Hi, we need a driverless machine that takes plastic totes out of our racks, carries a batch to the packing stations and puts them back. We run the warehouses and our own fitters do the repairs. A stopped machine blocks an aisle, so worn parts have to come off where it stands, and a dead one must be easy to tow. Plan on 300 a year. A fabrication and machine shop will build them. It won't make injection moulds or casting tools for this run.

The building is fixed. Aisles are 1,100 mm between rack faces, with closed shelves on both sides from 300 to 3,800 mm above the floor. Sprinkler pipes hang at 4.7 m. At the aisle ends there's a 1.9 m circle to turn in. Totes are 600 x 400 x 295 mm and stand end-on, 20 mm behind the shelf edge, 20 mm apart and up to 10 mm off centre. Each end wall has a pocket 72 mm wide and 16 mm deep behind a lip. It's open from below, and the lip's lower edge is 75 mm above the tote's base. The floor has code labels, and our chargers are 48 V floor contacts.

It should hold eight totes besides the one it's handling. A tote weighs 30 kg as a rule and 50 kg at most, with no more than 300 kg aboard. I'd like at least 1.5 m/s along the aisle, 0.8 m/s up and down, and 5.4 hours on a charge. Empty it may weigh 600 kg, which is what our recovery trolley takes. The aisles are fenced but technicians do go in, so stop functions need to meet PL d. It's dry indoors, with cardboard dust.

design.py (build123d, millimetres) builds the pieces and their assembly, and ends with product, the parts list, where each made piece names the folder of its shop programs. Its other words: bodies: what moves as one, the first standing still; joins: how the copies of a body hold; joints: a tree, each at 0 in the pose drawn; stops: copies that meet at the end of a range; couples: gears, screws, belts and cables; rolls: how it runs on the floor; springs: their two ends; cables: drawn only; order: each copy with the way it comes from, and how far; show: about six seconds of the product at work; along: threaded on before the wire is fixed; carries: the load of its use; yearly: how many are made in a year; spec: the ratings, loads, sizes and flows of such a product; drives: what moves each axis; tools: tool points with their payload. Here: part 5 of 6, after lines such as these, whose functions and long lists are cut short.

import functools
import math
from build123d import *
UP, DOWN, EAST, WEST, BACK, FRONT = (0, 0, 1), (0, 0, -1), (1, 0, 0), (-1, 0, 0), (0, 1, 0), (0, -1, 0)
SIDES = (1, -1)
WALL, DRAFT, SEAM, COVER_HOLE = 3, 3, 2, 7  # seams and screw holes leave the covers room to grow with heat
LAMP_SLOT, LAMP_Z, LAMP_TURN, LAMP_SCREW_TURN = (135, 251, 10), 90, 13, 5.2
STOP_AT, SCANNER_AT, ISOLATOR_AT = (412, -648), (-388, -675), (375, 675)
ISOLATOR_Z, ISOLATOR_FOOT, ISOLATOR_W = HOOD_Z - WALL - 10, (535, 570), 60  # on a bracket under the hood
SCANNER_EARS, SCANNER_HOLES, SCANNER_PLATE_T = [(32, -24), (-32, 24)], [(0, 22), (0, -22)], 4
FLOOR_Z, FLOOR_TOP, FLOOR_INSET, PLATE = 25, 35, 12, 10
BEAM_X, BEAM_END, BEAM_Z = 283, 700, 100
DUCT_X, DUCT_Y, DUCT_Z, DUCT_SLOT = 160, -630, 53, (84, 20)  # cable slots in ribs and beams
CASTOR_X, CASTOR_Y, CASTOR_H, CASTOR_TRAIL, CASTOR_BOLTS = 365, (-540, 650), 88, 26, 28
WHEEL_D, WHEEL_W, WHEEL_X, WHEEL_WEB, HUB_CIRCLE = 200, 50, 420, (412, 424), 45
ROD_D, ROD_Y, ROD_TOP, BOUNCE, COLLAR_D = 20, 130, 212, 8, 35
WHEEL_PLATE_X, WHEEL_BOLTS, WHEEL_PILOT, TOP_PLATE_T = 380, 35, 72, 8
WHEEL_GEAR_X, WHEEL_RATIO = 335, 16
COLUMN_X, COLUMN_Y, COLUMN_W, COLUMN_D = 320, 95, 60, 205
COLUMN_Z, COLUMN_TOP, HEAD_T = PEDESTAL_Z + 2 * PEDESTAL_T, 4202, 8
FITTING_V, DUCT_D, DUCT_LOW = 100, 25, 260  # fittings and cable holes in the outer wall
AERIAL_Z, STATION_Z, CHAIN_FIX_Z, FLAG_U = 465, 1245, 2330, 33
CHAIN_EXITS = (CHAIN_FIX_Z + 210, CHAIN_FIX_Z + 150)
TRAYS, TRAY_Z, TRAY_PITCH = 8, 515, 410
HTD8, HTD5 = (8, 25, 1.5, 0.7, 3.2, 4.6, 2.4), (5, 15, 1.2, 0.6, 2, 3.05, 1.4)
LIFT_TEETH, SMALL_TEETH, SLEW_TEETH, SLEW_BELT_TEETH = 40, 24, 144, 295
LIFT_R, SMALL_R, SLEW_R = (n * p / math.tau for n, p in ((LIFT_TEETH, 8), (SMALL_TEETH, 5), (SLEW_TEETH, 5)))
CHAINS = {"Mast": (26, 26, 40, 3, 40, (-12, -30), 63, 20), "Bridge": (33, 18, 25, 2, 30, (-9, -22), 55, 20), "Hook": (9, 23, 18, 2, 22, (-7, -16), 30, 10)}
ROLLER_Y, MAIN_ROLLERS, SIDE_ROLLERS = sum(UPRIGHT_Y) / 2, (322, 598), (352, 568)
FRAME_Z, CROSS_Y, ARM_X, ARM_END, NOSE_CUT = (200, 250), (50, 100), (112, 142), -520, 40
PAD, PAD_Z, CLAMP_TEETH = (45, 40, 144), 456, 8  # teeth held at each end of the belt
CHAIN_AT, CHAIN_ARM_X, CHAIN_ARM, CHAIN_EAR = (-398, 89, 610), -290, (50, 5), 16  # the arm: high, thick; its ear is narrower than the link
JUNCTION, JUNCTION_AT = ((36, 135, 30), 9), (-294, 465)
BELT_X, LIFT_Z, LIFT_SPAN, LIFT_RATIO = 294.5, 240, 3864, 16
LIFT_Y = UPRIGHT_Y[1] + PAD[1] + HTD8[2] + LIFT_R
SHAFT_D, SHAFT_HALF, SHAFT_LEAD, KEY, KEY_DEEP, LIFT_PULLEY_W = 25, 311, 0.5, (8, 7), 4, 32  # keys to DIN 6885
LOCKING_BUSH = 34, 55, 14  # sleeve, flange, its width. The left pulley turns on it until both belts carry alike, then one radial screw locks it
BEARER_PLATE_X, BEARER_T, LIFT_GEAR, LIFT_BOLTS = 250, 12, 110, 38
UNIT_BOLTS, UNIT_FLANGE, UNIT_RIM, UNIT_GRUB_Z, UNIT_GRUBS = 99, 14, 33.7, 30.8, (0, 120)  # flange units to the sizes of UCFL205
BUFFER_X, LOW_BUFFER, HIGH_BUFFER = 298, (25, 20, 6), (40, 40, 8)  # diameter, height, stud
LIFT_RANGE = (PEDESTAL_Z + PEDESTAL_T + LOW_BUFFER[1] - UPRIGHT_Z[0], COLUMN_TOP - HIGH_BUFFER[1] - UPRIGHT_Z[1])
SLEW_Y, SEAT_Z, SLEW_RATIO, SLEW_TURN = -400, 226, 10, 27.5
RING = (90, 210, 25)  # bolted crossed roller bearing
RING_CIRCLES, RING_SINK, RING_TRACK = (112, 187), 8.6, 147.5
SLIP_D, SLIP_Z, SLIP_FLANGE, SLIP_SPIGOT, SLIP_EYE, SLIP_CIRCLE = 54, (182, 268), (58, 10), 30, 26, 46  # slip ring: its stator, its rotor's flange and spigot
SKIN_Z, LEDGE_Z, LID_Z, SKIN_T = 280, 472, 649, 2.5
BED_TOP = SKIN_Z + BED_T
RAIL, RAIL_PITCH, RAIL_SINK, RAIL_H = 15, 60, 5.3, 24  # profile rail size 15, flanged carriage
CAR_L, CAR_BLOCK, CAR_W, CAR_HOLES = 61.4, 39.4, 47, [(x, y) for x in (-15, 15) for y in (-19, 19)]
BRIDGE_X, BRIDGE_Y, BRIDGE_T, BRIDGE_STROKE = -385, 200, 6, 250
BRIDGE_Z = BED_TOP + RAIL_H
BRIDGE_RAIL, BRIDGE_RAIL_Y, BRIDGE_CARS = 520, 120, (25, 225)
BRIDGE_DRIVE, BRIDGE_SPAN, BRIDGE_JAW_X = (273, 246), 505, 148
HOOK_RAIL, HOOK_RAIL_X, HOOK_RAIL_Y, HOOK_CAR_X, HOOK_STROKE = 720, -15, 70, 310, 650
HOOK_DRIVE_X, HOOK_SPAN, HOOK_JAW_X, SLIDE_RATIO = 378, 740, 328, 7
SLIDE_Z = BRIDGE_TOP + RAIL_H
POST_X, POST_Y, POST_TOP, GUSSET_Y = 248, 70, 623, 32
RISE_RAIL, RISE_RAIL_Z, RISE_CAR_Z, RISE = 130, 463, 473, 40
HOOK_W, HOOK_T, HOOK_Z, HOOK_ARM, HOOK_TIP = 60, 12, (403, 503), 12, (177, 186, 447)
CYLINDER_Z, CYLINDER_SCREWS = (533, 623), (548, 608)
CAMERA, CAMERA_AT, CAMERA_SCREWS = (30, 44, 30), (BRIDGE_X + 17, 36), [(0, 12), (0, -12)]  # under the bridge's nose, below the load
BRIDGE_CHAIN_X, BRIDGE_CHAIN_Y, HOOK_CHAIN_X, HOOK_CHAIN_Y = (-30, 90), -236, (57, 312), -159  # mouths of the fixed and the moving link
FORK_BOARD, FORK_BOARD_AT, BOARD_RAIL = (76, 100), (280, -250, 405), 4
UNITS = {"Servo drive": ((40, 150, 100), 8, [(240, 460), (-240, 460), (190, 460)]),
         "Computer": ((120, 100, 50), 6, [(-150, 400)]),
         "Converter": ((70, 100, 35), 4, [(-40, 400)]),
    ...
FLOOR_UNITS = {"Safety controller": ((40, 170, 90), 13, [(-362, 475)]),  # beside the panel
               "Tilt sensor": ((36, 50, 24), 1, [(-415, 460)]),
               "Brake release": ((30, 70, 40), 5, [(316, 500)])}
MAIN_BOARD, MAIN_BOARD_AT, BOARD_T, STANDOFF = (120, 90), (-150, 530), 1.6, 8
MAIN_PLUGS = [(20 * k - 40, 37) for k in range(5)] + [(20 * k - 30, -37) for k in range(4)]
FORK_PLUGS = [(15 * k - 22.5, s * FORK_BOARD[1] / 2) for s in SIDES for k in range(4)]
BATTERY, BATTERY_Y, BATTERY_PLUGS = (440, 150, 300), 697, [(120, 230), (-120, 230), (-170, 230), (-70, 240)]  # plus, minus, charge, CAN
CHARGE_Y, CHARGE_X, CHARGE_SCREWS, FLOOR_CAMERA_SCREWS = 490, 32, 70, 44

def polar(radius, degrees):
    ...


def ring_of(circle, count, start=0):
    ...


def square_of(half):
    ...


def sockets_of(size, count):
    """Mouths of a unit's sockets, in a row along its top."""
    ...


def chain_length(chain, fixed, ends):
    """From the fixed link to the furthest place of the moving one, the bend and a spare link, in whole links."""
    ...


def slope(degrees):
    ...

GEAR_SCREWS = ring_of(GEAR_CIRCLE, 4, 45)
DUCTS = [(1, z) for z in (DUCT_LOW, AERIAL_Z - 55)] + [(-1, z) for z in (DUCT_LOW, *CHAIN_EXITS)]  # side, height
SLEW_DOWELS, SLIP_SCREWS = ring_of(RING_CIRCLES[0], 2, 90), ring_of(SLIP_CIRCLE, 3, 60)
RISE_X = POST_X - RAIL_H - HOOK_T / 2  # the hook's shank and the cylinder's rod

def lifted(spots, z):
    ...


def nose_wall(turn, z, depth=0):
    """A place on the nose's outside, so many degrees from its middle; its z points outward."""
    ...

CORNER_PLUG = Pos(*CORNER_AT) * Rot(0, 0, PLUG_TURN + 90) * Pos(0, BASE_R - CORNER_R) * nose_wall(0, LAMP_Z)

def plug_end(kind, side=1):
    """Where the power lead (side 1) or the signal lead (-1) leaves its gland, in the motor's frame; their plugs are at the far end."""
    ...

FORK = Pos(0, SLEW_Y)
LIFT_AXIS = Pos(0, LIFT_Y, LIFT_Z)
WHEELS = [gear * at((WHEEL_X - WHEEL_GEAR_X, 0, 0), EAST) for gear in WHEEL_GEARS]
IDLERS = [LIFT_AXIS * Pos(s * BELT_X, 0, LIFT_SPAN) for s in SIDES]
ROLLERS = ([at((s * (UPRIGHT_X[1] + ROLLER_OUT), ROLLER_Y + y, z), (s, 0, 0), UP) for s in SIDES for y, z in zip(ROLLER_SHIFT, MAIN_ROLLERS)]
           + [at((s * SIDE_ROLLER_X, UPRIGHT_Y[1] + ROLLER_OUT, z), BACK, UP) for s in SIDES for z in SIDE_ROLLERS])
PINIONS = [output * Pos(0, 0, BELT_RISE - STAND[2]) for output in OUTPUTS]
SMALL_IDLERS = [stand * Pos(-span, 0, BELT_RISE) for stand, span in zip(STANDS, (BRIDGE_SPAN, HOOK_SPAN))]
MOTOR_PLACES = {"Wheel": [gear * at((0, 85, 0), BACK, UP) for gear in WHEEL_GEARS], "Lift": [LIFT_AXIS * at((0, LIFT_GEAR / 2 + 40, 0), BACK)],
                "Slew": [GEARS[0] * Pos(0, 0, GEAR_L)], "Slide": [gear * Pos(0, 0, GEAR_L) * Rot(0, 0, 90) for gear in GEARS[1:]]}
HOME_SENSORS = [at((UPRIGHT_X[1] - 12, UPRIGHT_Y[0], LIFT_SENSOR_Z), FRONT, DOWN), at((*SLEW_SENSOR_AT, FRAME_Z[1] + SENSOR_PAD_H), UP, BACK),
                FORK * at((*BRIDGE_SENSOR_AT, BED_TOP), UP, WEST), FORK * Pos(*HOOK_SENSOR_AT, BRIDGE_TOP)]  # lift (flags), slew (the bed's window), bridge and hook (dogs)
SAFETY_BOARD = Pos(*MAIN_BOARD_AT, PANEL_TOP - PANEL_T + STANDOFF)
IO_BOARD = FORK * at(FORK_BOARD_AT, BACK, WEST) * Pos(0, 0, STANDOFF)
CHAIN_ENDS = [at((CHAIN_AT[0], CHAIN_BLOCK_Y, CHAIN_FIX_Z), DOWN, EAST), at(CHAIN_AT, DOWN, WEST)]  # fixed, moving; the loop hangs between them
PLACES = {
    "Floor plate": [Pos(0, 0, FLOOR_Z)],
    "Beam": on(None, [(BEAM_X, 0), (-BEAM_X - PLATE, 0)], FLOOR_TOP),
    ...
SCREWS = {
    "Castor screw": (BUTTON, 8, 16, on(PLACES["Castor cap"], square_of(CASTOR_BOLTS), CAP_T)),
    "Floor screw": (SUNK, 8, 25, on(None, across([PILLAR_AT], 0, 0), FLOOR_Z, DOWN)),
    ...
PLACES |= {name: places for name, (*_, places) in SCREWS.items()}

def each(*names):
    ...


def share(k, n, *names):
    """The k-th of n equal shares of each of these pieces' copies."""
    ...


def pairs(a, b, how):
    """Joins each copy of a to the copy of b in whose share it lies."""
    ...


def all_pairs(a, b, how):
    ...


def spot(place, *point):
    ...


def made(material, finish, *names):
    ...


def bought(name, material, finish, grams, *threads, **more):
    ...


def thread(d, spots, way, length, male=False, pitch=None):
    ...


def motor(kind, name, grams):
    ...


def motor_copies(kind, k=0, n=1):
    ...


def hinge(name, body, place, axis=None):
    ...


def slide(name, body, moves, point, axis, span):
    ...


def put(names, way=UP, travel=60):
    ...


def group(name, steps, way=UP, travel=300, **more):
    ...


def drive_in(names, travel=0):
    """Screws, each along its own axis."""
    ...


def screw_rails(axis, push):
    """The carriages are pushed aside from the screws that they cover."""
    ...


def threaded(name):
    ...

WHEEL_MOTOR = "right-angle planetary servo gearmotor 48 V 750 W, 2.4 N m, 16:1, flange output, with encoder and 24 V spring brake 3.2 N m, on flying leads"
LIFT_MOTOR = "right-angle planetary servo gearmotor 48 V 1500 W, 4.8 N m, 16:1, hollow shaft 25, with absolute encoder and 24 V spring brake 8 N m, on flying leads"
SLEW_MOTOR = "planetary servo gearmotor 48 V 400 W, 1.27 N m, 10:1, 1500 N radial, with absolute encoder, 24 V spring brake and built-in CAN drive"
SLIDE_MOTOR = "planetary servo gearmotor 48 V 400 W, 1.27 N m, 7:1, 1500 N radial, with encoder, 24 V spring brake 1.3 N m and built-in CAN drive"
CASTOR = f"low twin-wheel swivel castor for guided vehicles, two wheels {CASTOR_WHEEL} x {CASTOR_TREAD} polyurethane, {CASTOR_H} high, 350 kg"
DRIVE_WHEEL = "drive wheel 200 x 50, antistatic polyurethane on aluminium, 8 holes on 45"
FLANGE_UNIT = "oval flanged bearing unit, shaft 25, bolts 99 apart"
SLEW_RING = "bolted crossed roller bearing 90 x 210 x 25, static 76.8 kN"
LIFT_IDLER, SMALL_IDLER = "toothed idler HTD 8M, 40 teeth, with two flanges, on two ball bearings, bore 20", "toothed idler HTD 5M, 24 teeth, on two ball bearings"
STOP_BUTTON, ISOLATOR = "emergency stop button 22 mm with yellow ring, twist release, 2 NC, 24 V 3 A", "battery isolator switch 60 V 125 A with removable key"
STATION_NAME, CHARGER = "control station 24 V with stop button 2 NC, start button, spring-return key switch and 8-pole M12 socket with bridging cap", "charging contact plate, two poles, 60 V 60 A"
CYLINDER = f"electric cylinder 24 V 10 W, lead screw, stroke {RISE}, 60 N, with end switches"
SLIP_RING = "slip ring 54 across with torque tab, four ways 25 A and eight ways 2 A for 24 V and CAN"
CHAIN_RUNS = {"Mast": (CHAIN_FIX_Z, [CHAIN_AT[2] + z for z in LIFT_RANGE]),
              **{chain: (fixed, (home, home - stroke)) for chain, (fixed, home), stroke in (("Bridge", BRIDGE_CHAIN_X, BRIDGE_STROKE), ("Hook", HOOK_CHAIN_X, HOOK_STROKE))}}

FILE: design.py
CHAIN_NAMES = {chain: f"end link with strain relief of an energy chain {wide} x {high} outside, R{radius}, {chain_length(chain, *CHAIN_RUNS[chain])} long between its end links"
               for chain, (wide, high, *_, radius, _) in CHAINS.items()}
RAILS = {axis: f"profile rail and carriage 15, flanged, {length} long, 11.4 kN" for axis, length in (("Bridge", BRIDGE_RAIL), ("Hook", HOOK_RAIL), ("Rise", RISE_RAIL))}
STEEL, ALUMINIUM, DARK, WHITE = "mild steel S235", "aluminium 6061-T6", "#26282b paint", "#f1f1ec paint"

PIECES = {
    **made(STEEL, DARK, "Floor plate", "Beam", "Low rib", "High rib", "Pedestal web", "Pedestal", "Right pedestal", "Bearing plate", "Torque plate", "Castor pot", "Castor cap",
           "Camera tower", "Tower lid", "Short post", "Deck post", "Hood post", "Left upright", "Right upright", "Cross tube", "Arm", "Carriage nose", "Slew seat", "Clamp pad",
           "Motor pad", "Sensor pad", "Guard pad", "Chain arm", "Hook slide", "Hook post", "Gusset", "Scanner plate"),
    **made("steel DC01", "#0e0e10 paint", "Chain cover"),
    **made("steel S355", DARK, "Cheek"),
    **made(STEEL, "zinc steel", "Pillar", "Wheel plate", "Top plate", "Foot plate", "Head plate", "Panel", "Camera bracket", "Limit flag", "Aerial bracket", "Slew motor plate", "Board bracket",
           "Scanner bracket", "Isolator bracket", "Slew flange"),
    **made("hardened shaft steel", "ground steel", "Guide rod"),
    **made("spring steel", "blackened steel", "Spring"),
    **made("steel C45", "blackened steel", "Lift shaft"),
    **made("free-cutting steel 11SMnPb30", "zinc steel", "Eccentric", "Sensor dog", "Tie spacer"),
    **made("alloy steel 42CrMo4", "blackened steel", "Hook"),
    **made("stainless steel 304", "stainless steel", "Tray", "Tray guide", "Tray bar", "Bar insert", "Tray bearer"),
    **made("aluminium 6063-T6", "anodised aluminium", "Left column", "Right column"),
    **made(ALUMINIUM, "aluminium", "Bush block", "Clevis", "Slew pulley", "Motor stand", "Back jaw", "Toothed jaw", "Pusher", "End stop", "Nip block", "Chain block", "Chain riser"),
    **made(ALUMINIUM, "black anodised", "Fork bed", "Nip guard"),
    **made(ALUMINIUM, "anodised aluminium", "Bridge"),
    **made("aluminium 5052-H32", WHITE, "Fork skin", "Fork lid", "Ledge", "Housing cheek", "Well cover"),
    **made(ALUMINIUM, WHITE, "Skin foot"),
    **made("ABS", "#f1f1ec plastic", "Nose cover", "Left shoulder", "Right shoulder", "Hood"),
    **made("PC", "#0b0c10 plastic", "Window"),
    **made("rubber NBR", "#5a5a58 rubber", "Deck strip"),
    **made("rubber PU", "#5a5a58 rubber", "Stop pad"),  # 95 Shore A
    **made("acetal (POM)", "white plastic", "Roller", "Stop collar"),
    **made("HDPE", "black plastic", "Runner"),  # UHMW grade
    **made("HDPE", "#dededa plastic", "Guide"),  # UHMW grade
    **made("FR4", "green plastic", "Safety board", "Fork board"),
    **{name: {"bought": f"{standard} M{d}x{length}"} for name, (standard, d, length, _) in SCREWS.items()},
    **motor("Wheel", WHEEL_MOTOR, (1900, 750, 700, 250)), **motor("Lift", LIFT_MOTOR, (4300, 1900, 1500, 500)),
    **motor("Slew", SLEW_MOTOR, (700, 300, 350, 200)), **motor("Slide", SLIDE_MOTOR, (700, 280, 350, 200)),
    "Wheel reducer": bought(WHEEL_MOTOR, "steel", "aluminium", 3300, thread(6, [(WHEEL_PLATE_X - WHEEL_GEAR_X, y, z) for y, z in square_of(WHEEL_BOLTS)], WEST, 13)),
    "Wheel output": bought(WHEEL_MOTOR, "steel", "bright steel", 2500, thread(6, [(WHEEL_WEB[0] - WHEEL_GEAR_X, y, z) for y, z in ring_of(HUB_CIRCLE, 8)], WEST, 16)),
    "Lift reducer": bought(LIFT_MOTOR, "steel", "aluminium", 6000, thread(8, [(LIFT_GEAR / 2, y, z) for y, z in square_of(LIFT_BOLTS)], WEST, 14)),
    "Lift output": bought(LIFT_MOTOR, "steel", "bright steel", 1600, thread(6, [(-66, -22.5, 0)], BACK, 10)),
    **{f"{kind} reducer": bought(name, "steel", "aluminium", 700, thread(5, lifted(GEAR_SCREWS, 0), UP, 11)) for kind, name in (("Slew", SLEW_MOTOR), ("Slide", SLIDE_MOTOR))},
    **{f"{kind} output": bought(name, "steel", "bright steel", 350) for kind, name in (("Slew", SLEW_MOTOR), ("Slide", SLIDE_MOTOR))},
    "Wheel rim": bought(DRIVE_WHEEL, "aluminium 6061", "aluminium", 950),
    "Wheel tread": bought(DRIVE_WHEEL, "rubber", "#2b2b2b rubber", 480),
    "Castor plate": bought(CASTOR, "steel", "zinc steel", 650, thread(8, lifted(square_of(CASTOR_BOLTS), 0), DOWN, 8)),
    "Castor fork": bought(CASTOR, "steel", "zinc steel", 340),
    "Castor wheel": bought(CASTOR, "steel", "#b5452a plastic", 290),
    "Plain bush": bought("wrapped composite bush 20 x 23 x 20", "steel", "bright steel", 15),
    "Servo drive": bought("servo drive 48 V, 40 A, 80 A peak, CAN, with safe torque off, safe encoder output, 24 V brake output with release input, and dynamic brake relay", "aluminium 6061", "black paint", 800),
    "Computer": bought("fanless computer 24 V 30 W with 5 GHz radio, gyro, Ethernet and CAN", "aluminium 6061", "aluminium", 900),
    "Converter": bought("DC converter 48 V to 24 V, 240 W", "aluminium 6061", "aluminium", 450),
    "Braking resistor": bought("braking resistor 2 ohm 300 W", "aluminium 6061", "aluminium", 260),
    "Contactor": bought("DC contactor 60 V 100 A with precharge, mirror contact and auxiliary contact, coil 24 V 3 W", "PA6", "black plastic", 200),
    "Fuse holder": bought("fuse holder with slow fuse 80 V 100 A", "PA6", "black plastic", 70),
    "Control fuse": bought("fuse holder with fuse 80 V 10 A", "PA6", "black plastic", 25),
    "Terminal block": bought("distribution block, two poles, 125 A, outlets fused 40, 40, 60 and 25 A", "PA6", "grey plastic", 160),
    "Safety controller": bought("safety controller 24 V 6 W, PL d category 3, with test pulses, 8k2 edge inputs, three safe encoder inputs for speed, direction and position, field switching and Ethernet", "PA6", "#e8b325 plastic", 560),
    "Tilt sensor": bought("two-channel dynamic inclination sensor 24 V, gyro-compensated, two axes, with safe angle output", "aluminium 6061", "black paint", 120),
    "Brake release": bought("brake release relay module 24 V 4 A, three outputs, with two diode-coupled supplies", "PA6", "grey plastic", 110),
    "Standoff": {"bought": f"STANDOFF M3x{STANDOFF}"},
    "Battery": bought("lithium iron phosphate battery 48 V 42 Ah with protection circuit, thermistor and a fused, switched charge port", "steel", "#30343a paint", 24000),
    "Charge block": bought(CHARGER, "PA6", "black plastic", 160),
    "Charge contact": bought(CHARGER, "copper", "copper", 90),
    "Floor camera": bought("floor code camera with ring light, reading distance 100, field 120 x 80, 24 V 5 W", "aluminium 6061", "black paint", 250),
    "Depth camera": bought("depth camera, 24 V 3 W", "aluminium 6061", "black paint", 100, thread(4, [(15, 0, 0), (-15, 0, 0)], UP, 9)),
    "Shelf camera": bought("code and depth camera with light, 24 V 3 W", "aluminium 6061", "black paint", 70, thread(4, lifted(CAMERA_SCREWS, 0), DOWN, 9)),
    "Scanner": bought("safety laser scanner 270 degrees, 24 V 4 W, switched stop and warning fields, safe Ethernet", "PC", "#101114 plastic", 320, thread(4, lifted(SCANNER_HOLES, 0), UP, 9)),
    "Bumper": bought("safety edge 8k2, 24 V, rubber profile for bonding", "rubber EPDM", "black rubber", 900),
    "Lamp": bought("LED strip lamp 24 V 2 W", "PC", "#9c9c98 plastic", 50, [t for s in SIDES for place in [nose_wall(s * LAMP_SCREW_TURN, LAMP_Z, WALL)]
                                                                             for t in thread(5, [spot(place)], -Plane(place).z_dir, 13)]),
    "Lamp washer": bought("large washer DIN 9021 M5, 15 x 1.2", "steel", "zinc steel", 1.4),
    "Stand washer": bought("thick washer DIN 7349 M5, 15 x 2", "steel", "zinc steel", 2.4),
    "Roller washer": bought("large washer ISO 7093 M8, 24 x 2", "steel", "zinc steel", 6),
    "Flange washer": {"bought": "ISO7089 M12"},
    "Guide nut": {"bought": "ISO10511 M4"},
    "Stop ring": bought(STOP_BUTTON, "PA6", "#e8b325 plastic", 3),
    "Stop button": bought(STOP_BUTTON, "PA6", "black plastic", 30, thread(22, [(0, 0, -1)], DOWN, 15, True, 1.5)),
    "Stop head": bought(STOP_BUTTON, "PA6", "#a8281c plastic", 9),
    "Isolator": bought(ISOLATOR, "PA6", "black plastic", 50, thread(22, [(0, 0, -1)], DOWN, 15, True, 1.5)),
    "Isolator knob": bought(ISOLATOR, "PA6", "#2a2422 plastic", 14),
    "Panel nut": bought("panel nut M22 x 1.5", "PA6", "grey plastic", 2.5, thread(22, [(0, 0, 0)], UP, 6, False, 1.5)),
    "Station": bought(STATION_NAME, "PC", "#b4b7ba plastic", 190),
    "Station head": bought(STATION_NAME, "PA6", "#a8281c plastic", 9),
    "Aerial": bought("rod aerial 5 GHz on an SMA bulkhead", "ABS", "black plastic", 14, thread(6.3, [(0, 0, -1)], DOWN, 11, True, 0.7)),
    "Aerial nut": bought("SMA bulkhead nut", "brass", "brass", 1, thread(6.3, [(0, 0, 0)], UP, 3, False, 0.7)),
    "Home sensor": bought("inductive sensor, flat, 24 V, range 4 on all metals", "PA6", "#d98a1f plastic", 7),
    "Tote sensor": bought("through-beam light sensor, 24 V", "PA6", "black plastic", 14, thread(5, [(0, 0, 0)], UP, 11)),
    "Grommet": bought("cable grommet for a 25 hole in a 7 wall", "rubber EPDM", "black rubber", 2),
    "Corner plug": bought("blanking plug for a 10 hole in a 3 wall", "rubber EPDM", "black rubber", 0.6),
    "Duct guard": bought("edge strip for a 10 wall, closed to a slot of 84 x 20", "rubber EPDM", "black rubber", 6),
    "Lock nut": {"bought": "ISO4032 M8"},
    **dict.fromkeys(("Mast dowel", "Slew dowel"), bought("slotted spring pin ISO 8752 8 x 24", "spring steel", "blackened steel", 5.5)),
    "Bar pin": bought("slotted spring pin ISO 8752 6 x 50", "spring steel", "blackened steel", 7.5),
    "Datum pin": {"bought": "ISO2338 4x8"},
    "Idler pin": bought("hardened dowel pin 20 x 45", "steel", "ground steel", 110),
    "Lift idler": bought(LIFT_IDLER, "aluminium 6061", "aluminium", 600),
    "Lift idler sleeve": bought(LIFT_IDLER, "bearing steel", "ground steel", 95),
    "Small idler": bought(SMALL_IDLER, "aluminium 6061", "aluminium", 45),
    "Small idler sleeve": bought(SMALL_IDLER, "bearing steel", "ground steel", 30),
    **{name: bought(f"rubber stop {d} x {high}, stud M{stud}", "rubber", "black rubber", grams, thread(stud, [(0, 0, 0)], DOWN, stud + 2, True))
       for name, (d, high, stud), grams in (("Low buffer", LOW_BUFFER, 18), ("High buffer", HIGH_BUFFER, 80))},
    "Pulley key": bought("parallel key 8 x 7 x 25", "steel", "bright steel", 10),
    "Reducer key": bought("parallel key 8 x 7 x 70", "steel", "bright steel", 30),
    "Flange housing": bought(FLANGE_UNIT, "cast iron", "green paint", 535),
    "Flange ring": bought(FLANGE_UNIT, "bearing steel", "bright steel", 86,
                          *[thread(6, [(*polar(UNIT_RIM / 2, turn), UNIT_GRUB_Z)], (*polar(-1, turn), 0), (UNIT_RIM - SHAFT_D) / 2) for turn in UNIT_GRUBS]),
    "Lift pulley": bought("timing pulley HTD 8M, 40 teeth, 25 mm belt, bore 25, keyway", "steel", "blackened steel", 1750, thread(6, [(0, -30, 0)], BACK, 17.5)),
    "Phasing pulley": bought(f"timing pulley HTD 8M, 40 teeth, 25 mm belt, plain bore {LOCKING_BUSH[0]}", "steel", "blackened steel", 1650),
    "Locking bush": bought(f"keyless hydraulic clamping bush {SHAFT_D} x {LOCKING_BUSH[0]} with one radial screw, 230 N m", "steel", "bright steel", 300),
    "Small pulley": bought("timing pulley HTD 5M, 24 teeth, 15 mm belt, bore 14, keyway", "aluminium 6061", "aluminium", 55, thread(5, [(-13.5, 0, 14)], EAST, 6.5)),
    "Lift belt": bought(f"timing belt HTD 8M, 25 wide, steel cords, open, {2 * LIFT_SPAN + LIFT_TEETH * HTD8[0]} long, 3000 N", "rubber", "black rubber", 1300, flexible=True),

    **{f"{axis} belt": bought(f"timing belt HTD 5M, 15 wide, steel cords, endless, {length} long, 800 N", "rubber", "black rubber", round(0.06 * length), flexible=True)
       for axis, length in (("Slew", SLEW_BELT_TEETH * HTD5[0]), ("Bridge", 2 * BRIDGE_SPAN + 120), ("Hook", 2 * HOOK_SPAN + 120))},
    "Belt clamp": bought("belt clamp plate HTD 8M for both ends of a 25 belt", "aluminium 6061", "aluminium", 125),
    **{name: bought(CHAIN_NAMES[chain], "PA6", "black plastic", grams) for name, chain, grams in (("Chain end", "Mast", 16), ("Bridge chain end", "Bridge", 7), ("Hook chain end", "Hook", 3))},
    "Slip ring stator": bought(SLIP_RING, "aluminium 6061", "black paint", 320),
    "Slip ring rotor": bought(SLIP_RING, "aluminium 6061", "aluminium", 240, thread(4, lifted(SLIP_SCREWS, SKIN_Z), DOWN, SLIP_FLANGE[1])),
    "Junction box": bought("junction box with fused outlets 48 V 25 A, 24 V, CAN and two sensor inputs", "aluminium 6061", "black paint", 250),
    "Roller outer ring": {"bought": "BEARING 6202"},
    "Roller inner ring": {"bought": "BEARING 6202"},
    "Slew outer ring": bought(SLEW_RING, "bearing steel", "ground steel", 3041),
    "Slew inner ring": bought(SLEW_RING, "bearing steel", "ground steel", 1859, thread(8, lifted(ring_of(RING_CIRCLES[0], 12, 15), 0), UP, RING[2])),
    **{f"{axis} rail": bought(RAILS[axis], "bearing steel", "ground steel", round(1.45 * length)) for axis, length in (("Bridge", BRIDGE_RAIL), ("Hook", HOOK_RAIL), ("Rise", RISE_RAIL))},
    **{f"{axis} carriage": bought(name, "bearing steel", "ground steel", 170, thread(5, lifted(CAR_HOLES, RAIL_H), DOWN, 9)) for axis, name in RAILS.items()},
    "Cylinder": bought(CYLINDER, "aluminium 6061", "black paint", 260, thread(4, [(POST_X - RISE_X, 0, z - HOOK_Z[1]) for z in CYLINDER_SCREWS], WEST, 9)),
    "Cylinder rod": bought(CYLINDER, "steel", "bright steel", 35, thread(5, [(0, 0, 0)], DOWN, 8, True)),
    "Tote": bought("stacking tote 600 x 400 with hook pockets", "PP", "#c3c5c3 plastic", 3400, prop=True),
}

HANDS = list(enumerate(("left", "right")))
SLIDE_FITTINGS = "Motor stand", "Stand washer", "Stand screw", "Slide reducer", "Small idler sleeve", "Idler screw", "End stop", "Stop pad", "Stop screw", "Datum pin"
SLIDE_TAIL = "Back jaw", "Toothed jaw", "Jaw screw", "Sensor dog", "Dog screw", "Hook chain end", "Hook chain screw"
BODIES = {
    "chassis": ["Floor plate-1"],
    **{f"{hand} hub": share(k, 2, "Wheel plate", "Bush block", "Plain bush", "Block screw", "Wheel reducer", "Wheel reducer screw") + motor_copies("Wheel", k, 2) for k, hand in HANDS},
    **{f"{hand} wheel": share(k, 2, "Wheel output", "Wheel rim", "Wheel tread", "Wheel screw") for k, hand in HANDS},
    **{f"{hand} wheel rotor": share(k, 2, "Wheel rotor") for k, hand in HANDS},
    **{f"castor {k + 1}": share(k, 4, "Castor fork") for k in range(4)},
    **{f"castor wheel {k + 1}": [copy] for k, copy in enumerate(each("Castor wheel"))},
    "lift shaft": each("Lift shaft", "Pulley key", "Reducer key", "Lift output", "Flange ring", "Lift pulley", "Phasing pulley", "Locking bush", "Shaft set screw"),
    "lift rotor": each("Lift rotor"),
    **{f"{hand} idler": share(k, 2, "Lift idler") for k, hand in HANDS},
    "carriage": each("Cross tube", "Left upright", "Right upright", "Cheek", "Arm", "Carriage nose", "Slew seat", "Clamp pad", "Belt clamp", "Clamp screw", "Motor pad", "Sensor pad",
                     "Guard pad", "Nip guard", "Guard screw", "Roller washer", "Chain arm", "Junction box", "Junction screw", "Roller inner ring", "Eccentric", "Roller screw", "Axle screw", "Side axle screw",
                     "Slew outer ring", "Outer ring screw", "Slip ring stator", "Tab screw", "Slew belt", "Slew motor plate", "Slew plate screw", "Slew reducer") + motor_copies("Slew") + share(0, 3, "Reducer screw") + share(0, 2, "Home sensor", "Sensor screw")
    + share(1, 2, "Chain end", "Chain end screw"),
    **{f"roller {k + 1}": share(k, 8, "Roller", "Roller outer ring") for k in range(8)},
    "slew pinion": each("Slew output") + share(0, 3, "Small pulley", "Pulley set screw"),
    "slew rotor": each("Slew rotor"),
    "fork": each("Fork bed", "Slew inner ring", "Slew pulley", "Slew flange", "Slew flange screw", "Inner ring screw", "Fork skin", "Fork lid", "Ledge", "Guide", "Guide screw", "Guide nut", "Nip block", "Nip screw",
                 "Housing cheek", "Skin foot", "Skin screw", "Slew dowel", "Slip ring rotor", "Slip ring screw",
                 "Tote sensor", "Tote sensor screw", "Board bracket", "Board bracket screw", "Fork board", "Bridge rail", "Bridge rail screw", "Bridge belt")
    + share(1, 2, "Standoff", "Board screw") + share(2, 4, "Home sensor", "Sensor screw") + share(1, 3, "Reducer screw") + motor_copies("Slide", 0, 2)
    + share(0, 2, *SLIDE_FITTINGS, "Bridge chain end", "Bridge chain screw"),
    "bridge": each("Bridge", "Bridge carriage", "Bridge screw", "Floating screw", "Runner", "Runner screw", "Hook rail", "Hook rail screw", "Hook belt", "Shelf camera", "Camera screw",
                   "Chain riser", "Riser screw")
    + share(0, 2, *SLIDE_TAIL) + share(3, 4, "Home sensor", "Sensor screw") + share(2, 3, "Reducer screw") + motor_copies("Slide", 1, 2) + share(1, 2, *SLIDE_FITTINGS, "Bridge chain end", "Bridge chain screw"),
    **{f"{axis} pinion": share(k, 2, "Slide output") + share(k + 1, 3, "Small pulley", "Pulley set screw") for k, axis in enumerate(("bridge", "hook"))},
    **{f"{axis} rotor": share(k, 2, "Slide rotor") for k, axis in enumerate(("bridge", "hook"))},
    **{f"{axis} idler": share(k, 2, "Small idler") for k, axis in enumerate(("bridge", "hook"))},
    "hook slide": each("Hook slide", "Hook carriage", "Slide screw", "Hook post", "Gusset", "Rise rail", "Rise rail screw", "Cylinder", "Post screw", "Pusher", "Pusher screw", "Tote")
    + share(1, 2, *SLIDE_TAIL),
    "hook": each("Hook", "Rise carriage", "Hook screw", "Cylinder rod"),
}

PEDESTALS = each("Pedestal", "Right pedestal")
JOINS = [
    *[join for name in ("Beam", "Low rib", "High rib", "Pedestal web", "Bearing plate", "Torque plate", "Castor pot", "Camera tower", "Short post", "Deck post", "Hood post")
      for join in pairs(name, "Floor plate", "weld")],  # MIG fillets, in a jig
    *[join for a, b in (("Low rib", "Beam"), ("High rib", "Beam"), ("Bearing plate", "High rib"), ("Torque plate", "High rib"), ("Cheek", "Cross tube"), ("Arm", "Cross tube"),
                        ("Slew seat", "Arm"), ("Carriage nose", "Arm"), ("Motor pad", "Cross tube"), ("Chain arm", "Right upright"), ("Hook post", "Hook slide"),
                        ("Gusset", "Hook slide"), ("Gusset", "Hook post")) for join in all_pairs(a, b, "weld")],
    *[join for a, b in (("Pedestal web", "Beam"), ("Castor cap", "Castor pot"), ("Tower lid", "Camera tower"), ("Tray guide", "Tray")) for join in pairs(a, b, "weld")],
    *[[copy, f"{name}-{k + 1}", "weld"] for k, copy in enumerate(PEDESTALS) for name in ("Beam", "Pedestal web")],
    *[[f"{name}-{k + 1}", f"{hand.title()} upright-1", "weld"] for k, hand in HANDS for name in ("Cheek", "Clamp pad")], ["Sensor pad-1", "Arm-1", "weld"], ["Guard pad-1", "Arm-2", "weld"],
    *[join for name in ("Fork lid", "Ledge", "Housing cheek", "Skin foot") for join in pairs(name, "Fork skin", "weld")], *pairs("Housing cheek", "Fork lid", "weld"),  # TIG, dressed flush
    *[[f"Tray-{k + 1}", f"Tray bar-{k + 1}", "weld"] for k in range(TRAYS)], *pairs("Tray bearer", "Tray", "weld"), *pairs("Bar insert", "Tray bar", "weld"),  # TIG stitches
    *[[copy, f"Tray bar-{k + 1}", "weld"] for k in range(TRAYS) for copy in share(k, TRAYS, "Tray bearer")[:2]],
    *pairs("Idler pin", "Clevis", "press"), *[[copy, PEDESTALS[k], "press"] for k, _ in HANDS for copy in share(k, 2, "Mast dowel")], *pairs("Mast dowel", "Foot plate", "press"),
    *pairs("Bar pin", "Tray bar", "press"), *[[copy, f"{hand.title()} column-1", "press"] for k, hand in HANDS for copy in each("Bar pin")[k::2]],
    *pairs("Slew dowel", "Slew pulley", "press"), *pairs("Slew dowel", "Fork bed", "press"), *pairs("Plain bush", "Bush block", "press"),
    *[[copy, plate, "press"] for k, plate in enumerate(each("Fork bed", "Bridge")) for copy in share(k, 2, "Datum pin")],
    *pairs("Locking bush", "Lift shaft", "clamp"), *pairs("Locking bush", "Phasing pulley", "clamp"),
    *pairs("Roller inner ring", "Eccentric", "press"), *pairs("Roller outer ring", "Roller", "snap"),
    *[[copy, "Panel-1", "press"] for copy in share(0, 2, "Standoff")], *[[copy, "Board bracket-1", "press"] for copy in share(1, 2, "Standoff")],  # self-clinching
    *[[copy, "Left column-1" if s > 0 else "Right column-1", "snap"] for copy, (s, _) in zip(each("Grommet"), DUCTS)], *pairs("Corner plug", "Nose cover", "snap"),
    *[[copy, wall, "snap"] for copy, wall in zip(each("Duct guard"), [*each("Low rib"), "High rib-1", *each("Beam")])],
    *pairs("Bumper", "Floor plate", "glue"), *pairs("Window", "Nose cover", "glue"), *pairs("Deck strip", "Nose cover", "glue"), *pairs("Stop pad", "End stop", "glue"),
]

JOINTS = [
    *[slide(f"{hand} spring", "chassis", f"{hand} hub", spot(WHEELS[k]), UP, (-BOUNCE, BOUNCE)) for k, hand in HANDS],
    *[hinge(f"{hand} wheel", f"{hand} hub", WHEELS[k], EAST) for k, hand in HANDS],
    *[hinge(f"{hand} wheel rotor", f"{hand} hub", MOTOR_PLACES["Wheel"][k]) for k, hand in HANDS],
    *[hinge(f"castor {k + 1}", "chassis", place) for k, place in enumerate(PLACES["Castor fork"])],
    *[hinge(f"castor wheel {k + 1}", f"castor {k // 2 + 1}", place) for k, place in enumerate(PLACES["Castor wheel"])],
    slide("lift", "chassis", "carriage", (0, ROLLER_Y, PAD_Z), UP, LIFT_RANGE),
    hinge("lift shaft", "chassis", LIFT_AXIS, EAST),
    hinge("lift rotor", "chassis", MOTOR_PLACES["Lift"][0]),
    *[hinge(f"{hand} idler", "chassis", IDLERS[k], EAST) for k, hand in HANDS],
    *[hinge(f"roller {k + 1}", "carriage", place) for k, place in enumerate(ROLLERS)],
    {**hinge("slew", "carriage", FORK * Pos(0, 0, SEAT_Z)), "moves": "fork", "range": [-185, 5]},
    hinge("slew pinion", "carriage", PINIONS[0]),
    hinge("slew rotor", "carriage", MOTOR_PLACES["Slew"][0]),
    slide("bridge", "fork", "bridge", (0, SLEW_Y, BRIDGE_Z), WEST, (0, BRIDGE_STROKE)),
    slide("hook travel", "bridge", "hook slide", (HOOK_CAR_X, SLEW_Y, SLIDE_Z), WEST, (0, HOOK_STROKE)),
    *[hinge(f"{axis} {part}", body, place) for k, (axis, body) in enumerate((("bridge", "fork"), ("hook", "bridge")))
      for part, place in (("pinion", PINIONS[k + 1]), ("rotor", MOTOR_PLACES["Slide"][k]), ("idler", SMALL_IDLERS[k]))],
    slide("hook rise", "hook slide", "hook", (RISE_X, SLEW_Y, RISE_CAR_Z), UP, (-RISE, 0)),
]

# Either lift belt holds the load alone. Lift and hook belts still lack the guards that they need at their pulleys, as technicians go inside the fence.
LIFT_PULLEYS = each("Phasing pulley", "Lift pulley")
COUPLES = [
    *[{"follows": f"{hand} wheel rotor", "drive": f"{hand} wheel", "ratio": WHEEL_RATIO * (1 - 2 * k), "between": share(k, 2, "Wheel rotor", "Wheel output"), "unit": True} for k, hand in HANDS],
    *[{"follows": "lift shaft", "drive": "lift", "ratio": -math.degrees(1 / LIFT_R), "between": [f"Belt clamp-{k + 1}", LIFT_PULLEYS[k]], "belt": f"Lift belt-{k + 1}"} for k, _ in HANDS],
    {"follows": "lift rotor", "drive": "lift shaft", "ratio": LIFT_RATIO, "between": ["Lift rotor-1", "Lift output-1"], "unit": True},
    *[{"follows": f"{hand} idler", "drive": "lift shaft", "between": [f"Lift idler-{k + 1}", LIFT_PULLEYS[k]], "belt": f"Lift belt-{k + 1}"} for k, hand in HANDS],
    {"follows": "slew pinion", "drive": "slew", "between": ["Small pulley-1", "Slew pulley-1"], "belt": "Slew belt-1"},
    {"follows": "slew rotor", "drive": "slew pinion", "ratio": SLEW_RATIO, "between": ["Slew rotor-1", "Slew output-1"], "unit": True},
    *[couple for k, (axis, joint) in enumerate((("bridge", "bridge"), ("hook", "hook travel"))) for couple in (
        {"follows": f"{axis} pinion", "drive": joint, "ratio": -math.degrees(1 / SMALL_R), "between": [f"Toothed jaw-{k + 1}", f"Small pulley-{k + 2}"], "belt": f"{axis.title()} belt-1"},
        {"follows": f"{axis} rotor", "drive": f"{axis} pinion", "ratio": SLIDE_RATIO, "between": share(k, 2, "Slide rotor", "Slide output"), "unit": True},
        {"follows": f"{axis} idler", "drive": f"{axis} pinion", "between": [f"Small idler-{k + 1}", f"Small pulley-{k + 2}"], "belt": f"{axis.title()} belt-1"})],
]


def inline_drive(k, kind, mount):
    """Gearmotor, its mount and its pulley: slew (0), bridge (1) or hook (2)."""
    j, n = (0, 1) if kind == "Slew" else (k - 1, 2)
    return [put(motor_copies(kind, j, n) + share(j, n, f"{kind} reducer", f"{kind} rotor", f"{kind} output")), put([mount], DOWN, 80), *drive_in(share(k, 3, "Reducer screw")),
            put(share(k, 3, "Small pulley"), DOWN, 50), *drive_in(share(k, 3, "Pulley set screw"), 30 * bool(k))]


def home_sensor(k):
    return [put(share(k, 4, "Home sensor"), Plane(HOME_SENSORS[k]).z_dir, 20), *drive_in(share(k, 4, "Sensor screw"))]


def scanner(k, mount):
    return group(f"scanner {k + 1}", [put(share(k, 3, "Scanner")), put([mount], DOWN), *drive_in(share(k, 3, "Scanner screw"))], UP, 100 if k else 40)


def tray_bar(k):
    return [put([f"Tray bar-{k + 1}"]), *[put([copy], (s, 0, 0), 70) for copy, s in zip(share(k, TRAYS + 1, "Bar insert"), SIDES)]]


def tray_steps(k):
    *along, across = share(k, TRAYS, "Tray bearer")
    return [*tray_bar(k), put(along, BACK), put([f"Tray-{k + 1}"]), put([across], DOWN), put(share(k, TRAYS, "Tray guide"))]


def slide_drive(k):
    return [*group(f"slide drive {k + 1}", inline_drive(k + 1, "Slide", f"Motor stand-{k + 1}"), UP, 100), put(share(k, 2, "Stand washer"), DOWN, 10), *drive_in(share(k, 2, "Stand screw")),
            put(share(k, 2, "Small idler", "Small idler sleeve")), *drive_in(share(k, 2, "Idler screw")), threaded(("Bridge belt", "Hook belt")[k]),
            put(share(k, 2, "End stop")), put(share(k, 2, "Stop pad")), *drive_in(share(k, 2, "Stop screw")), *home_sensor(k + 2)]


def slide_tail(k):
    """What hangs under a slide: the belt's jaws and the sensor's dog."""
    return [put(share(k, 2, "Back jaw", "Toothed jaw", "Sensor dog"), DOWN, 30), *drive_in(share(k, 2, "Jaw screw", "Dog screw"))]


CHASSIS_STEPS = [
    *[put(name, UP, 300) for name in ("Floor plate", "Beam", "Low rib", "High rib", "Pedestal web", "Bearing plate", "Torque plate", "Pedestal", "Right pedestal", "Castor pot",
                                      "Castor cap", "Camera tower", "Tower lid", "Short post", "Deck post", "Hood post")],
    *[put([copy], Plane(place).z_dir, 15) for copy, place in zip(each("Duct guard"), PLACES["Duct guard"])],
    *[put(share(k, 4, "Castor plate", "Castor fork", "Castor wheel"), DOWN, 100) for k in range(4)], *drive_in("Castor screw"), put("Stop collar"),
    *[step for k, hand in HANDS for out in [(SIDES[k], 0, 0)] for step in group(f"{hand} drive unit", [
        put(share(k, 2, "Bush block")), *[put(share(k, 2, "Plain bush")[j::2], way, 25) for j, way in enumerate((DOWN, UP))],
        put(share(k, 2, "Wheel plate"), (-SIDES[k], 0, 0)), *drive_in(share(k, 2, "Block screw")),
        put(motor_copies("Wheel", k, 2) + share(k, 2, "Wheel reducer", "Wheel rotor", "Wheel output"), (-SIDES[k], 0, 0), 80), *drive_in(share(k, 2, "Wheel reducer screw")),
        put(share(k, 2, "Wheel rim", "Wheel tread"), out), *drive_in(share(k, 2, "Wheel screw"))], out, 200)],
    put("Guide rod", UP, 190), *[put(share(k, 2, "Pillar"), (SIDES[k], 0, 0), 90) for k, _ in HANDS], *drive_in("Floor screw"), *drive_in("Rod screw"),
    put("Spring", UP, 90), put("Tie spacer"), put("Top plate"), *drive_in("Top plate screw"), *drive_in("Pillar screw"), put("Low buffer"),
    *[put(name, UP, 120) for name in FLOOR_UNITS], *drive_in("Floor unit screw"),
    *group("isolator", [put("Isolator bracket"), put("Isolator", UP, 70), put(["Panel nut-2"], DOWN, 70)], UP, 100), *drive_in(share(0, 3, "Bracket screw")),
    *scanner(2, "Scanner bracket-2"), *drive_in(share(2, 3, "Bracket screw")),
    put(each("Charge block", "Charge contact"), DOWN, 30), *drive_in("Charge screw"), put("Floor camera"), *drive_in("Floor camera screw"),
    *group("depth camera", [put("Camera bracket"), put("Depth camera", FRONT), *drive_in("Depth camera screw")], UP, 90), *drive_in("Camera bracket screw"),
    *group("panel", [put("Panel"), put(share(0, 2, "Standoff"), DOWN, 15), put("Safety board"), *drive_in(share(0, 2, "Board screw")),
                     *[step for k, name in enumerate(UNITS) for step in [put(name, UP, 120)]], *drive_in("Unit screw")], UP, 350), *drive_in("Panel screw"),
    *group("lift drive", [put("Lift shaft"), put("Reducer key"), put(motor_copies("Lift") + each("Lift reducer", "Lift rotor", "Lift output"), WEST, 400),
                          *[put(share(k, 2, "Flange housing", "Flange ring"), (SIDES[k], 0, 0), 110) for k, _ in HANDS], put("Pulley key"),
                          put("Lift pulley", WEST), put("Locking bush", EAST), put("Phasing pulley", EAST), *drive_in("Shaft set screw")], UP, 200),
    *[put(share(k, 2, "Flange washer"), (-SIDES[k], 0, 0), 10) for k, _ in HANDS], *drive_in("Flange screw"), *drive_in("Lift reducer screw"),
    *[step for k, hand in HANDS for step in group(f"{hand} column", [put(f"{hand.title()} column"), put(share(k, 2, "Foot plate"), DOWN), *drive_in(share(k, 2, "Foot screw"))], UP, 250)],
    put("Mast dowel", UP, 30), *drive_in("Mast screw"), *[put([copy], (s, 0, 0), 20) for copy, (s, _) in zip(each("Grommet"), DUCTS)], put(["Bumper-1"], FRONT, 720), put(["Bumper-2"], BACK, 720),
]
COVER_STEPS = [
    put("Left shoulder", UP, 330), put("Right shoulder", UP, 330), *drive_in("Shoulder screw"), put("Well cover", UP, 330), *drive_in("Well screw"),
    *group("nose", [put("Nose cover"), put("Window", BACK, 30), put("Lamp", BACK, 30), *[put([copy], Plane(place).z_dir, 10) for copy, place in zip(each("Lamp washer"), PLACES["Lamp washer"])],
                    *drive_in("Lamp screw"), put(each("Stop ring", "Stop button", "Stop head"), UP, 70), put(["Panel nut-1"], DOWN, 70), put("Deck strip"),
                    put("Corner plug", Plane(CORNER_PLUG).z_dir, 10)], UP, 100),
    *drive_in("Nose screw"), *scanner(0, "Scanner plate-1"), *drive_in("Scanner plate screw"),
]
# Hood and battery slide in from behind, so both come out with mast and trays in place. No lead goes to the hood, and the isolator's key must be out to draw it off.
TAIL_STEPS = [
    {"put": each("Battery"), "path": [[0, 0, 20], [0, 300, 0]]}, *drive_in("Battery screw"),
    *scanner(1, "Scanner bracket-1"), *drive_in(share(1, 3, "Bracket screw")), put("Hood", BACK, 800), *drive_in("Hood screw"),
    {**put("Isolator knob", UP, 20), "turn": {"at": [*ISOLATOR_AT, ISOLATOR_Z], "axis": list(UP), "angle": 90}},
]
CARRIAGE_STEPS = [
    put("Cross tube"), put("Arm", FRONT), put("Slew seat"), put("Carriage nose", FRONT), put("Motor pad"), put("Sensor pad"), put("Guard pad"),
    *[put([copy], (SIDES[k], 0, 0)) for k, hand in HANDS for copy in (f"Cheek-{k + 1}", f"{hand.title()} upright-1")], put("Clamp pad", BACK), put("Chain arm", FRONT),
    put("Junction box", FRONT), *drive_in("Junction screw"),
    *[step for k, place in enumerate(ROLLERS) for out in [Plane(place).z_dir] for step in group(f"roller {k + 1}", [
        put(share(k, 8, "Roller")), put(share(k, 8, "Roller outer ring", "Roller inner ring"), -out, 20), put(share(k, 8, "Eccentric"), -out, 30),
        put(share(k, 8, "Roller washer"), out, 15), *drive_in(share(k, 8, "Roller screw"))], out, 30)],
    *[{"put": share(k, 2, "Axle screw"), "path": [[-SIDES[k] * 80, 0, 0], [0, 120, 0]]} for k, _ in HANDS], *drive_in("Side axle screw"),
    put(each("Slew outer ring", "Slew inner ring")), *drive_in("Outer ring screw"),
    *group("slew pulley", [put("Slew pulley"), put(["Slew flange-1"]), put(["Slew flange-2"], DOWN), *drive_in("Slew flange screw")], UP, 60),
    put(each("Slip ring stator", "Slip ring rotor"), DOWN, 120), *drive_in("Tab screw"), *home_sensor(0), *home_sensor(1),
    put("Nip guard"), *drive_in("Guard screw"),
    *group("slew drive", inline_drive(0, "Slew", "Slew motor plate-1"), UP, 100), *drive_in("Slew plate screw"), threaded("Slew belt"),
]
HOOK_STEPS = [
    put("Hook slide"), put("Hook post"), put("Gusset"), put(each("Rise rail", "Rise carriage"), WEST), *screw_rails("Rise", (0, 0, -20)),
    *group("hook", [put("Hook"), put(each("Cylinder", "Cylinder rod"))], WEST, 80), *drive_in("Hook screw"), *drive_in("Post screw"),
    put("Pusher", WEST), *drive_in("Pusher screw"), *slide_tail(1), put(["Hook chain end-2"], DOWN, 30), *drive_in(share(1, 2, "Hook chain screw")),
]
BRIDGE_STEPS = [
    put("Bridge"), put(share(1, 2, "Datum pin"), UP, 10), put("Shelf camera", DOWN, 30), *drive_in("Camera screw"),
    *[put(share(k, 2, "Hook rail", "Hook carriage")) for k in (0, 1)], *screw_rails("Hook", (-45, 0, 0)), *slide_drive(1), put("Runner"), *drive_in("Runner screw"), *slide_tail(0),
    put(["Hook chain end-1"]), *drive_in(share(0, 2, "Hook chain screw")), put("Chain riser"), *drive_in("Riser screw"),
    put(["Bridge chain end-2"]), *drive_in(share(1, 2, "Bridge chain screw")),
]
BED_STEPS = [
    put("Fork bed"), put(share(0, 2, "Datum pin"), UP, 10), *[put(share(k, 2, "Bridge rail", "Bridge carriage")) for k in (0, 1)], *screw_rails("Bridge", (-100, 0, 0)),
    put("Nip block"), *drive_in("Nip screw"), *slide_drive(0), put(["Bridge chain end-1"]), *drive_in(share(0, 2, "Bridge chain screw")),
    *group("fork board", [put("Board bracket"), put(share(1, 2, "Standoff"), FRONT, 15), put("Fork board", BACK, 30), *drive_in(share(1, 2, "Board screw"))], UP, 60),
    *drive_in("Board bracket screw"),
]
SKIN_STEPS = [
    put("Fork skin"), *[put(share(k, 2, "Skin foot"), (0, -SIDES[k], 0), 30) for k in (0, 1)], put("Ledge"), put("Housing cheek", UP, 190), put("Fork lid"),
    *[put(share(k, 2, name), (0, -SIDES[k], 0), 30) for name in ("Guide", "Tote sensor") for k in (0, 1)], *drive_in("Guide screw"), *drive_in("Tote sensor screw"),
    *[put(share(k, 2, "Guide nut"), (0, SIDES[k], 0), 12) for k in (0, 1)],
]
ORDER = [
    *CHASSIS_STEPS, *COVER_STEPS, *group("carriage", CARRIAGE_STEPS, UP, COLUMN_TOP - FRAME_Z[0]),
    *group("head", [put("Head plate"), put("High buffer", DOWN), put("Lock nut", DOWN, 15),
                    *[step for k, hand in HANDS for step in group(f"{hand} idler", [
                        put(share(k, 2, "Clevis")), put(share(k, 2, "Lift idler", "Lift idler sleeve"), DOWN, 90), put(share(k, 2, "Idler pin"), EAST)], DOWN, 30)],
                    *drive_in("Tension screw")], UP, 160),
    *drive_in("Head screw"), threaded("Lift belt"), *[{"put": share(k, 2, "Belt clamp"), "path": [[0, 10, 0], [-SIDES[k] * 80, 0, 0]]} for k, _ in HANDS], *drive_in("Clamp screw"),
    put("Limit flag", FRONT, 20), *drive_in("Flag screw"), put("Aerial bracket", EAST), put(each("Station", "Station head"), EAST), *drive_in("Fitting screw"),
    put("Aerial"), put("Aerial nut", DOWN, 15), put("Chain block", WEST), *drive_in("Chain block screw"), put("Chain end", WEST), *drive_in("Chain end screw"),
    put("Chain cover", WEST), *drive_in("Chain cover screw"), *group("bed", BED_STEPS), put("Slew dowel", UP, 30), *drive_in("Inner ring screw"), *drive_in("Slip ring screw"),
    *group("bridge", BRIDGE_STEPS), *drive_in("Bridge screw"), *drive_in("Floating screw"), *group("hook slide", HOOK_STEPS), *drive_in("Slide screw"),
    *group("skin", SKIN_STEPS, UP, 400), {"put": each("Skin screw"), "path": [[0, 0, -125], [0, -800, 0]]},
    *[step for k in range(TRAYS) for step in group(f"tray {k + 1}", tray_steps(k), BACK, 250)],
    *group("tie", tray_bar(TRAYS), BACK, 60), put("Bar pin", BACK, 55), *drive_in("Tray screw"), *TAIL_STEPS, put("Tote", UP, 320),
]


def cable(d, finish, *way):
    """A cable over corners, which are rounded; each corner belongs to the body last named. Between two bodies it hangs free."""
    corners, body = [], "chassis"
    for item in way:
        if isinstance(item, str):
            body = item
        else:
            corners.append((body, Vector(item)))
    through = []
    for k, (body, point) in enumerate(corners):
        legs = [(b[1] - a[1]) for a, b in zip(corners[max(k - 1, 0):], corners[max(k, 1):k + 2]) if a[0] == b[0]]
        if len(legs) == 1:
            through.append((body, point, legs[0].normalized()))
            continue
        back = 4 * d * slope(legs[0].get_angle(legs[1]) / 2)
        through += [(body, point + leg.normalized() * s * back, leg.normalized()) for s, leg in zip((-1, 1), legs)]
    return {"d": d, "finish": finish, "through": [[body, [round(v, 1) for v in point], [round(v, 3) for v in heading]] for body, point, heading in through]}


def socket(name, k, copy=1):
    return spot(PLACES[name][copy - 1], *sockets_of(*(UNITS | FLOOR_UNITS).get(name, JUNCTION)[:2])[k])


def main_plug(k):
    return spot(SAFETY_BOARD, *MAIN_PLUGS[k], BOARD_T + 7)


def battery_plug(k, out=8):
    return BATTERY_PLUGS[k][0], BATTERY_Y - BATTERY[1] / 2 - out, FLOOR_TOP + BATTERY_PLUGS[k][1]


def motor_plug(kind, k, side, out=0):
    return spot(MOTOR_PLACES[kind][k] * Pos(0, 0, out), *plug_end(kind, side))


def rise(point, z):
    return [point, (*point[:2], z)]


def drop(point, z):
    return rise(point, z)[::-1]


def guard_plug(k):
    return socket("Safety controller", k)


def from_terminal(k, x, y, z):
    """Across under the lift motor, then up."""
    return [*rise(socket("Terminal block", k), 165), (x, y, 165), (x, y, z)]


def to_nose(d, start, lane, y, *rest):
    """Over the rear rib, and forward in a lane of the ribs' cable slots. From the safety controller it first goes round the drives."""
    x, outside = 8 * lane - DUCT_X - 24, start[0] < -BEAM_X
    z = 200 + 4 * lane if outside else 160 + 5 * lane
    round_drives = [(start[0], 352, z), (x, 342, z)] * outside
    return cable(d, GREY, *rise(start, z), *round_drives, (x, LIFT_Y + 15, z), (x, LIFT_Y + 15, DUCT_Z), (x, y, DUCT_Z), *rest)


def up_column(side, dy, z=320, u=28, low=DUCT_LOW):
    """In at the foot of a column's hollow."""
    y, out = COLUMN_Y + FITTING_V + dy, side * (COLUMN_X + COLUMN_W + 45 - dy)
    return [(out, 350, z), (out, y, low), (side * (COLUMN_X + u), y, low)]


def mast_cable(k, finish, *start):
    """Up the right column, down through the energy chain's hanging loop, and over the chain arm to the carriage's junction box."""
    x, box, over = CHAIN_AT[0] + (-6, 3)[k], socket("Junction box", 7 + k), CHAIN_AT[2] + 80
    inside = up_column(-1, (5, -5)[k], 320 - 12 * k, -x - 66 - COLUMN_X)
    (_, first, fixed), (_, last, moving) = (spot(link, 0, CHAINS["Mast"][1] / 2 + 1, CHAINS["Mast"][2]) for link in CHAIN_ENDS)
    return cable(8, finish, *start, *inside, (*inside[-1][:2], CHAIN_EXITS[k] + 4), (x, inside[-1][1], CHAIN_EXITS[k] + 4), (x, first, CHAIN_FIX_Z + 75), (x, first, fixed),
                 "carriage", (x, last, moving), (x, last, over), (x + 30, 38, over), (x + 30, 38, box[2]), (box[0], 36, box[2]), box)


def under_carriage(k, dy):
    """From the junction box down past the slew belt."""
    box, y = socket("Junction box", k), 36 - 9 * k
    return ["carriage", box, (box[0], y, box[2]), (box[0], y, 345), (-255, dy - 30, 290), (-255, dy - 30, 188)]


def forked(*corners):
    return [spot(FORK, *corner) for corner in corners]


def to_slip_ring(d, finish, k, dy):
    return cable(d, finish, *under_carriage(k, dy), *forked((*polar(SLIP_D / 2, 125 - 2 * dy), 188)))


def from_slip_ring(dy):
    """Out of the rotor, and up through the fork's bed."""
    return ["fork", *forked((-4, dy, SKIN_Z - 8), (-4, dy, BED_TOP + 14))]


def fork_plug(k, z):
    """A plug of the fork board, and a corner above or below it."""
    return rise(spot(IO_BOARD, *FORK_PLUGS[k], BOARD_T + 3), z)


def bridge_chain(lane, z):
    """Along the bed into the bridge's energy chain, and out of its moving link."""
    y, low = BRIDGE_CHAIN_Y + lane, BED_TOP + CHAINS["Bridge"][1] / 2
    high = low + 2 * CHAINS["Bridge"][6]
    return [*forked((130, y, z), (60, y, low), (BRIDGE_CHAIN_X[0], y, low)), "bridge", *forked((BRIDGE_CHAIN_X[1], y, high), (180, y, high))]


def to_bridge(k, lane, *rest):
    """From the fork board down behind its bracket, and through the bridge's chain."""
    x, z = FORK_BOARD_AT[0] - FORK_PLUGS[k][0] - 8, BED_TOP + 3 + 5 * k
    return cable(4, GREY, "fork", *fork_plug(k, 488), *forked((x, -271, 488), (x, -271, z), (215, -260, z)), *bridge_chain(lane, z), *rest)


RED, BLACK, ORANGE, GREY = "#b02018 rubber", "black rubber", "#d8681c rubber", "#55585c rubber"
LAMP_BACKS = [spot(nose_wall(s * LAMP_TURN, LAMP_Z, WALL + 14)) for s in SIDES]
# Rails: 48 V, 100 A: battery, fuse, isolator, two contactors in series, fused distribution block (16 mm2, silicone).
#        48 V, 25 A to the carriage (4 mm2). 24 V, 10 A from the converter, which hangs on its own fuse ahead of the contactors.
#        The charging contacts are dead until the battery switches its charge port. Air enters by the floor's openings and leaves round the columns.
# Wheel motors (20 A, 60 A peak) and lift motor (38 A, 76 A peak): a servo drive each, with a cable for phases and brake and one for the encoder.
# Slew, bridge and hook motors (10 A, 25 A peak): built-in drives on 48 V from the junction box, each with its brake; CAN from the junction box and the fork board.
#        A slip ring passes the fork's leads; energy chains carry them on to the bridge and the hook's slide.
#        The cables in the energy chains are chain cables, rated for a bend radius of 7.5 diameters.
# Hook cylinder (0.5 A): fork board, on 24 V that comes through both contactors' auxiliary contacts.
# Shelf camera, tote sensors and bridge sensor: fork board. Lift and slew sensors: junction box. Hook sensor: the hook motor's drive.
# Stop circuit: both buttons, both safety edges, the three scanners, the tilt sensor and the lift's flag sensor go to the safety controller, and so does
#        a safe encoder lead from each of the three servo drives. From these it knows each wheel's speed and direction, and the deck's speed and height.
#        It switches the scanners' fields by speed and turn; a warning field only slows the robot. On a stop the drives ramp down, then its two outputs
#        drop the safety board's force-guided relays, and these the contactors and the drives' torque-off inputs. Without 48 V all brakes close.
#        It starts again only if the relays' and the contactors' mirror contacts have closed.
#        With the deck above 1.5 m, where full braking would lift the front castors, it allows only 0.3 m/s.
# Heeling: the drives of bridge and hook are held to HEEL_MOMENT over the hook's height (at the racks 750 N up to 0.93 m, 175 N at the top;
#        at the trays 750 N up to 1.45 m, 315 N at the highest); the tilt sensor backs this up. Above 3 m the deck meets a heavy tote level.
#        When both wheels have come to rest, the safety controller stores the sensor's angle, which is the floor's, and trips HEEL_TRIP from it.
#        In travel only TRAVEL_TRIP counts, and the sensor's gyro keeps acceleration out of its reading.
# Rescue: held one way, the station's key opens the wheels' brakes, held the other the lift's, through the brake release and the drives' release inputs.
#        It takes 24 V from the converter or, on a dead robot, from a battery plugged into the station's socket. The key also opens the stop circuit.
#        For towing, a hand release with a 24 V battery plugs into the same socket; while its button is held, the wheels' brakes are open.
#        The socket's cap bridges the stop circuit, which is open as long as the lead is in.
#        The dynamic brake relay is linked on the lift's drive only: the fork sinks slowly on its shorted motor, and the wheels run free.
# Lamps: safety board. Floor camera, depth camera, aerial, safety controller and the battery's CAN: computer.
CABLES = [
    cable(8, RED, battery_plug(0), battery_plug(0, 59.5), socket("Fuse holder", 1)),
    cable(8, RED, *rise(socket("Fuse holder", 0), 225), (150, 590, 225), (300, 600, 240), *drop((ISOLATOR_AT[0] + 5, ISOLATOR_AT[1], ISOLATOR_Z - 50), 240)),
    cable(8, RED, *rise((ISOLATOR_AT[0] - 5, ISOLATOR_AT[1], ISOLATOR_Z - 50), 272), *drop(socket("Contactor", 0), 272)),
    cable(8, RED, *rise(socket("Contactor", 2), 190), *drop(socket("Contactor", 0, 2), 190)),
    cable(8, RED, *rise(socket("Terminal block", 6), 200), *drop(socket("Contactor", 2, 2), 200)),
    cable(8, BLACK, *from_terminal(5, -120, 540, battery_plug(1)[2]), battery_plug(1)),
    *[cable(9, ORANGE, *rise(socket("Terminal block", k), z), *drop(socket("Servo drive", 7, copy), z)) for copy, k, z in ((1, 4, 290), (3, 3, 250))],
    cable(9, ORANGE, *from_terminal(2, -95, 510, 262), *drop(socket("Servo drive", 7, 2), 262)),
    cable(5, RED, *rise(socket("Converter", 0), 150), *drop(socket("Control fuse", 0), 150)),
    cable(5, RED, *rise(socket("Control fuse", 1), 305), *drop(socket("Contactor", 0), 305)),
    cable(5, BLACK, *rise(socket("Converter", 1), 145), *drop(socket("Terminal block", 0), 145)),
    cable(6, ORANGE, *rise(socket("Braking resistor", 0), 150), (90, 422, 150), (90, 422, 215), *drop(socket("Servo drive", 3, 3), 215)),

    *[cable(7, finish, (s * CHARGE_X, CHARGE_Y, FLOOR_Z + 12), (s * CHARGE_X, CHARGE_Y + 12, 140 + 5 * s), (-75, CHARGE_Y - 15, 140 + 5 * s),
            (battery_plug(2)[0] + 4 * s, 470, 200), (battery_plug(2)[0] + 4 * s, 540, battery_plug(2)[2]), (battery_plug(2)[0] + 4 * s, *battery_plug(2)[1:]))
      for s, finish in zip(SIDES, (RED, BLACK))],
    *[cable(d, finish, *rise(socket("Servo drive", j, k + 1), 230 + 15 * j), (SIDES[k] * WHEEL_GEAR_X, 425 - 25 * j, 230 + 15 * j), (SIDES[k] * WHEEL_GEAR_X, 425 - 25 * j, plug[2]),
            (SIDES[k] * WHEEL_GEAR_X, 355, plug[2]), f"{hand} hub", (plug[0], plug[1] + 5, plug[2]), plug)
      for k, hand in HANDS for j, (d, finish) in enumerate(((9, ORANGE), (6, GREY))) for plug in [motor_plug("Wheel", k, SIDES[k] * -SIDES[j])]],
    *[cable(d, finish, *rise(socket("Servo drive", j, 3), 335 - 15 * j), (plug[0], 612, 335 - 15 * j), (plug[0], 612, plug[2]), plug)
      for j, (d, finish) in enumerate(((10, ORANGE), (6, GREY))) for plug in [motor_plug("Lift", 0, SIDES[j])]],
    cable(6, RED, *rise(socket("Converter", 2), 174), *drop(main_plug(8), 174)),
    cable(6, GREY, *rise(socket("Computer", 5), 192), *drop(main_plug(7), 192)),
    cable(5, GREY, *rise(main_plug(1), 215), *drop(socket("Servo drive", 4, 2), 215)),
    cable(5, GREY, *rise(socket("Servo drive", 5, 2), 343), *drop(socket("Servo drive", 5, 3), 343)),
    cable(5, GREY, *rise(socket("Servo drive", 4, 3), 210), *drop(socket("Servo drive", 4, 1), 210)),
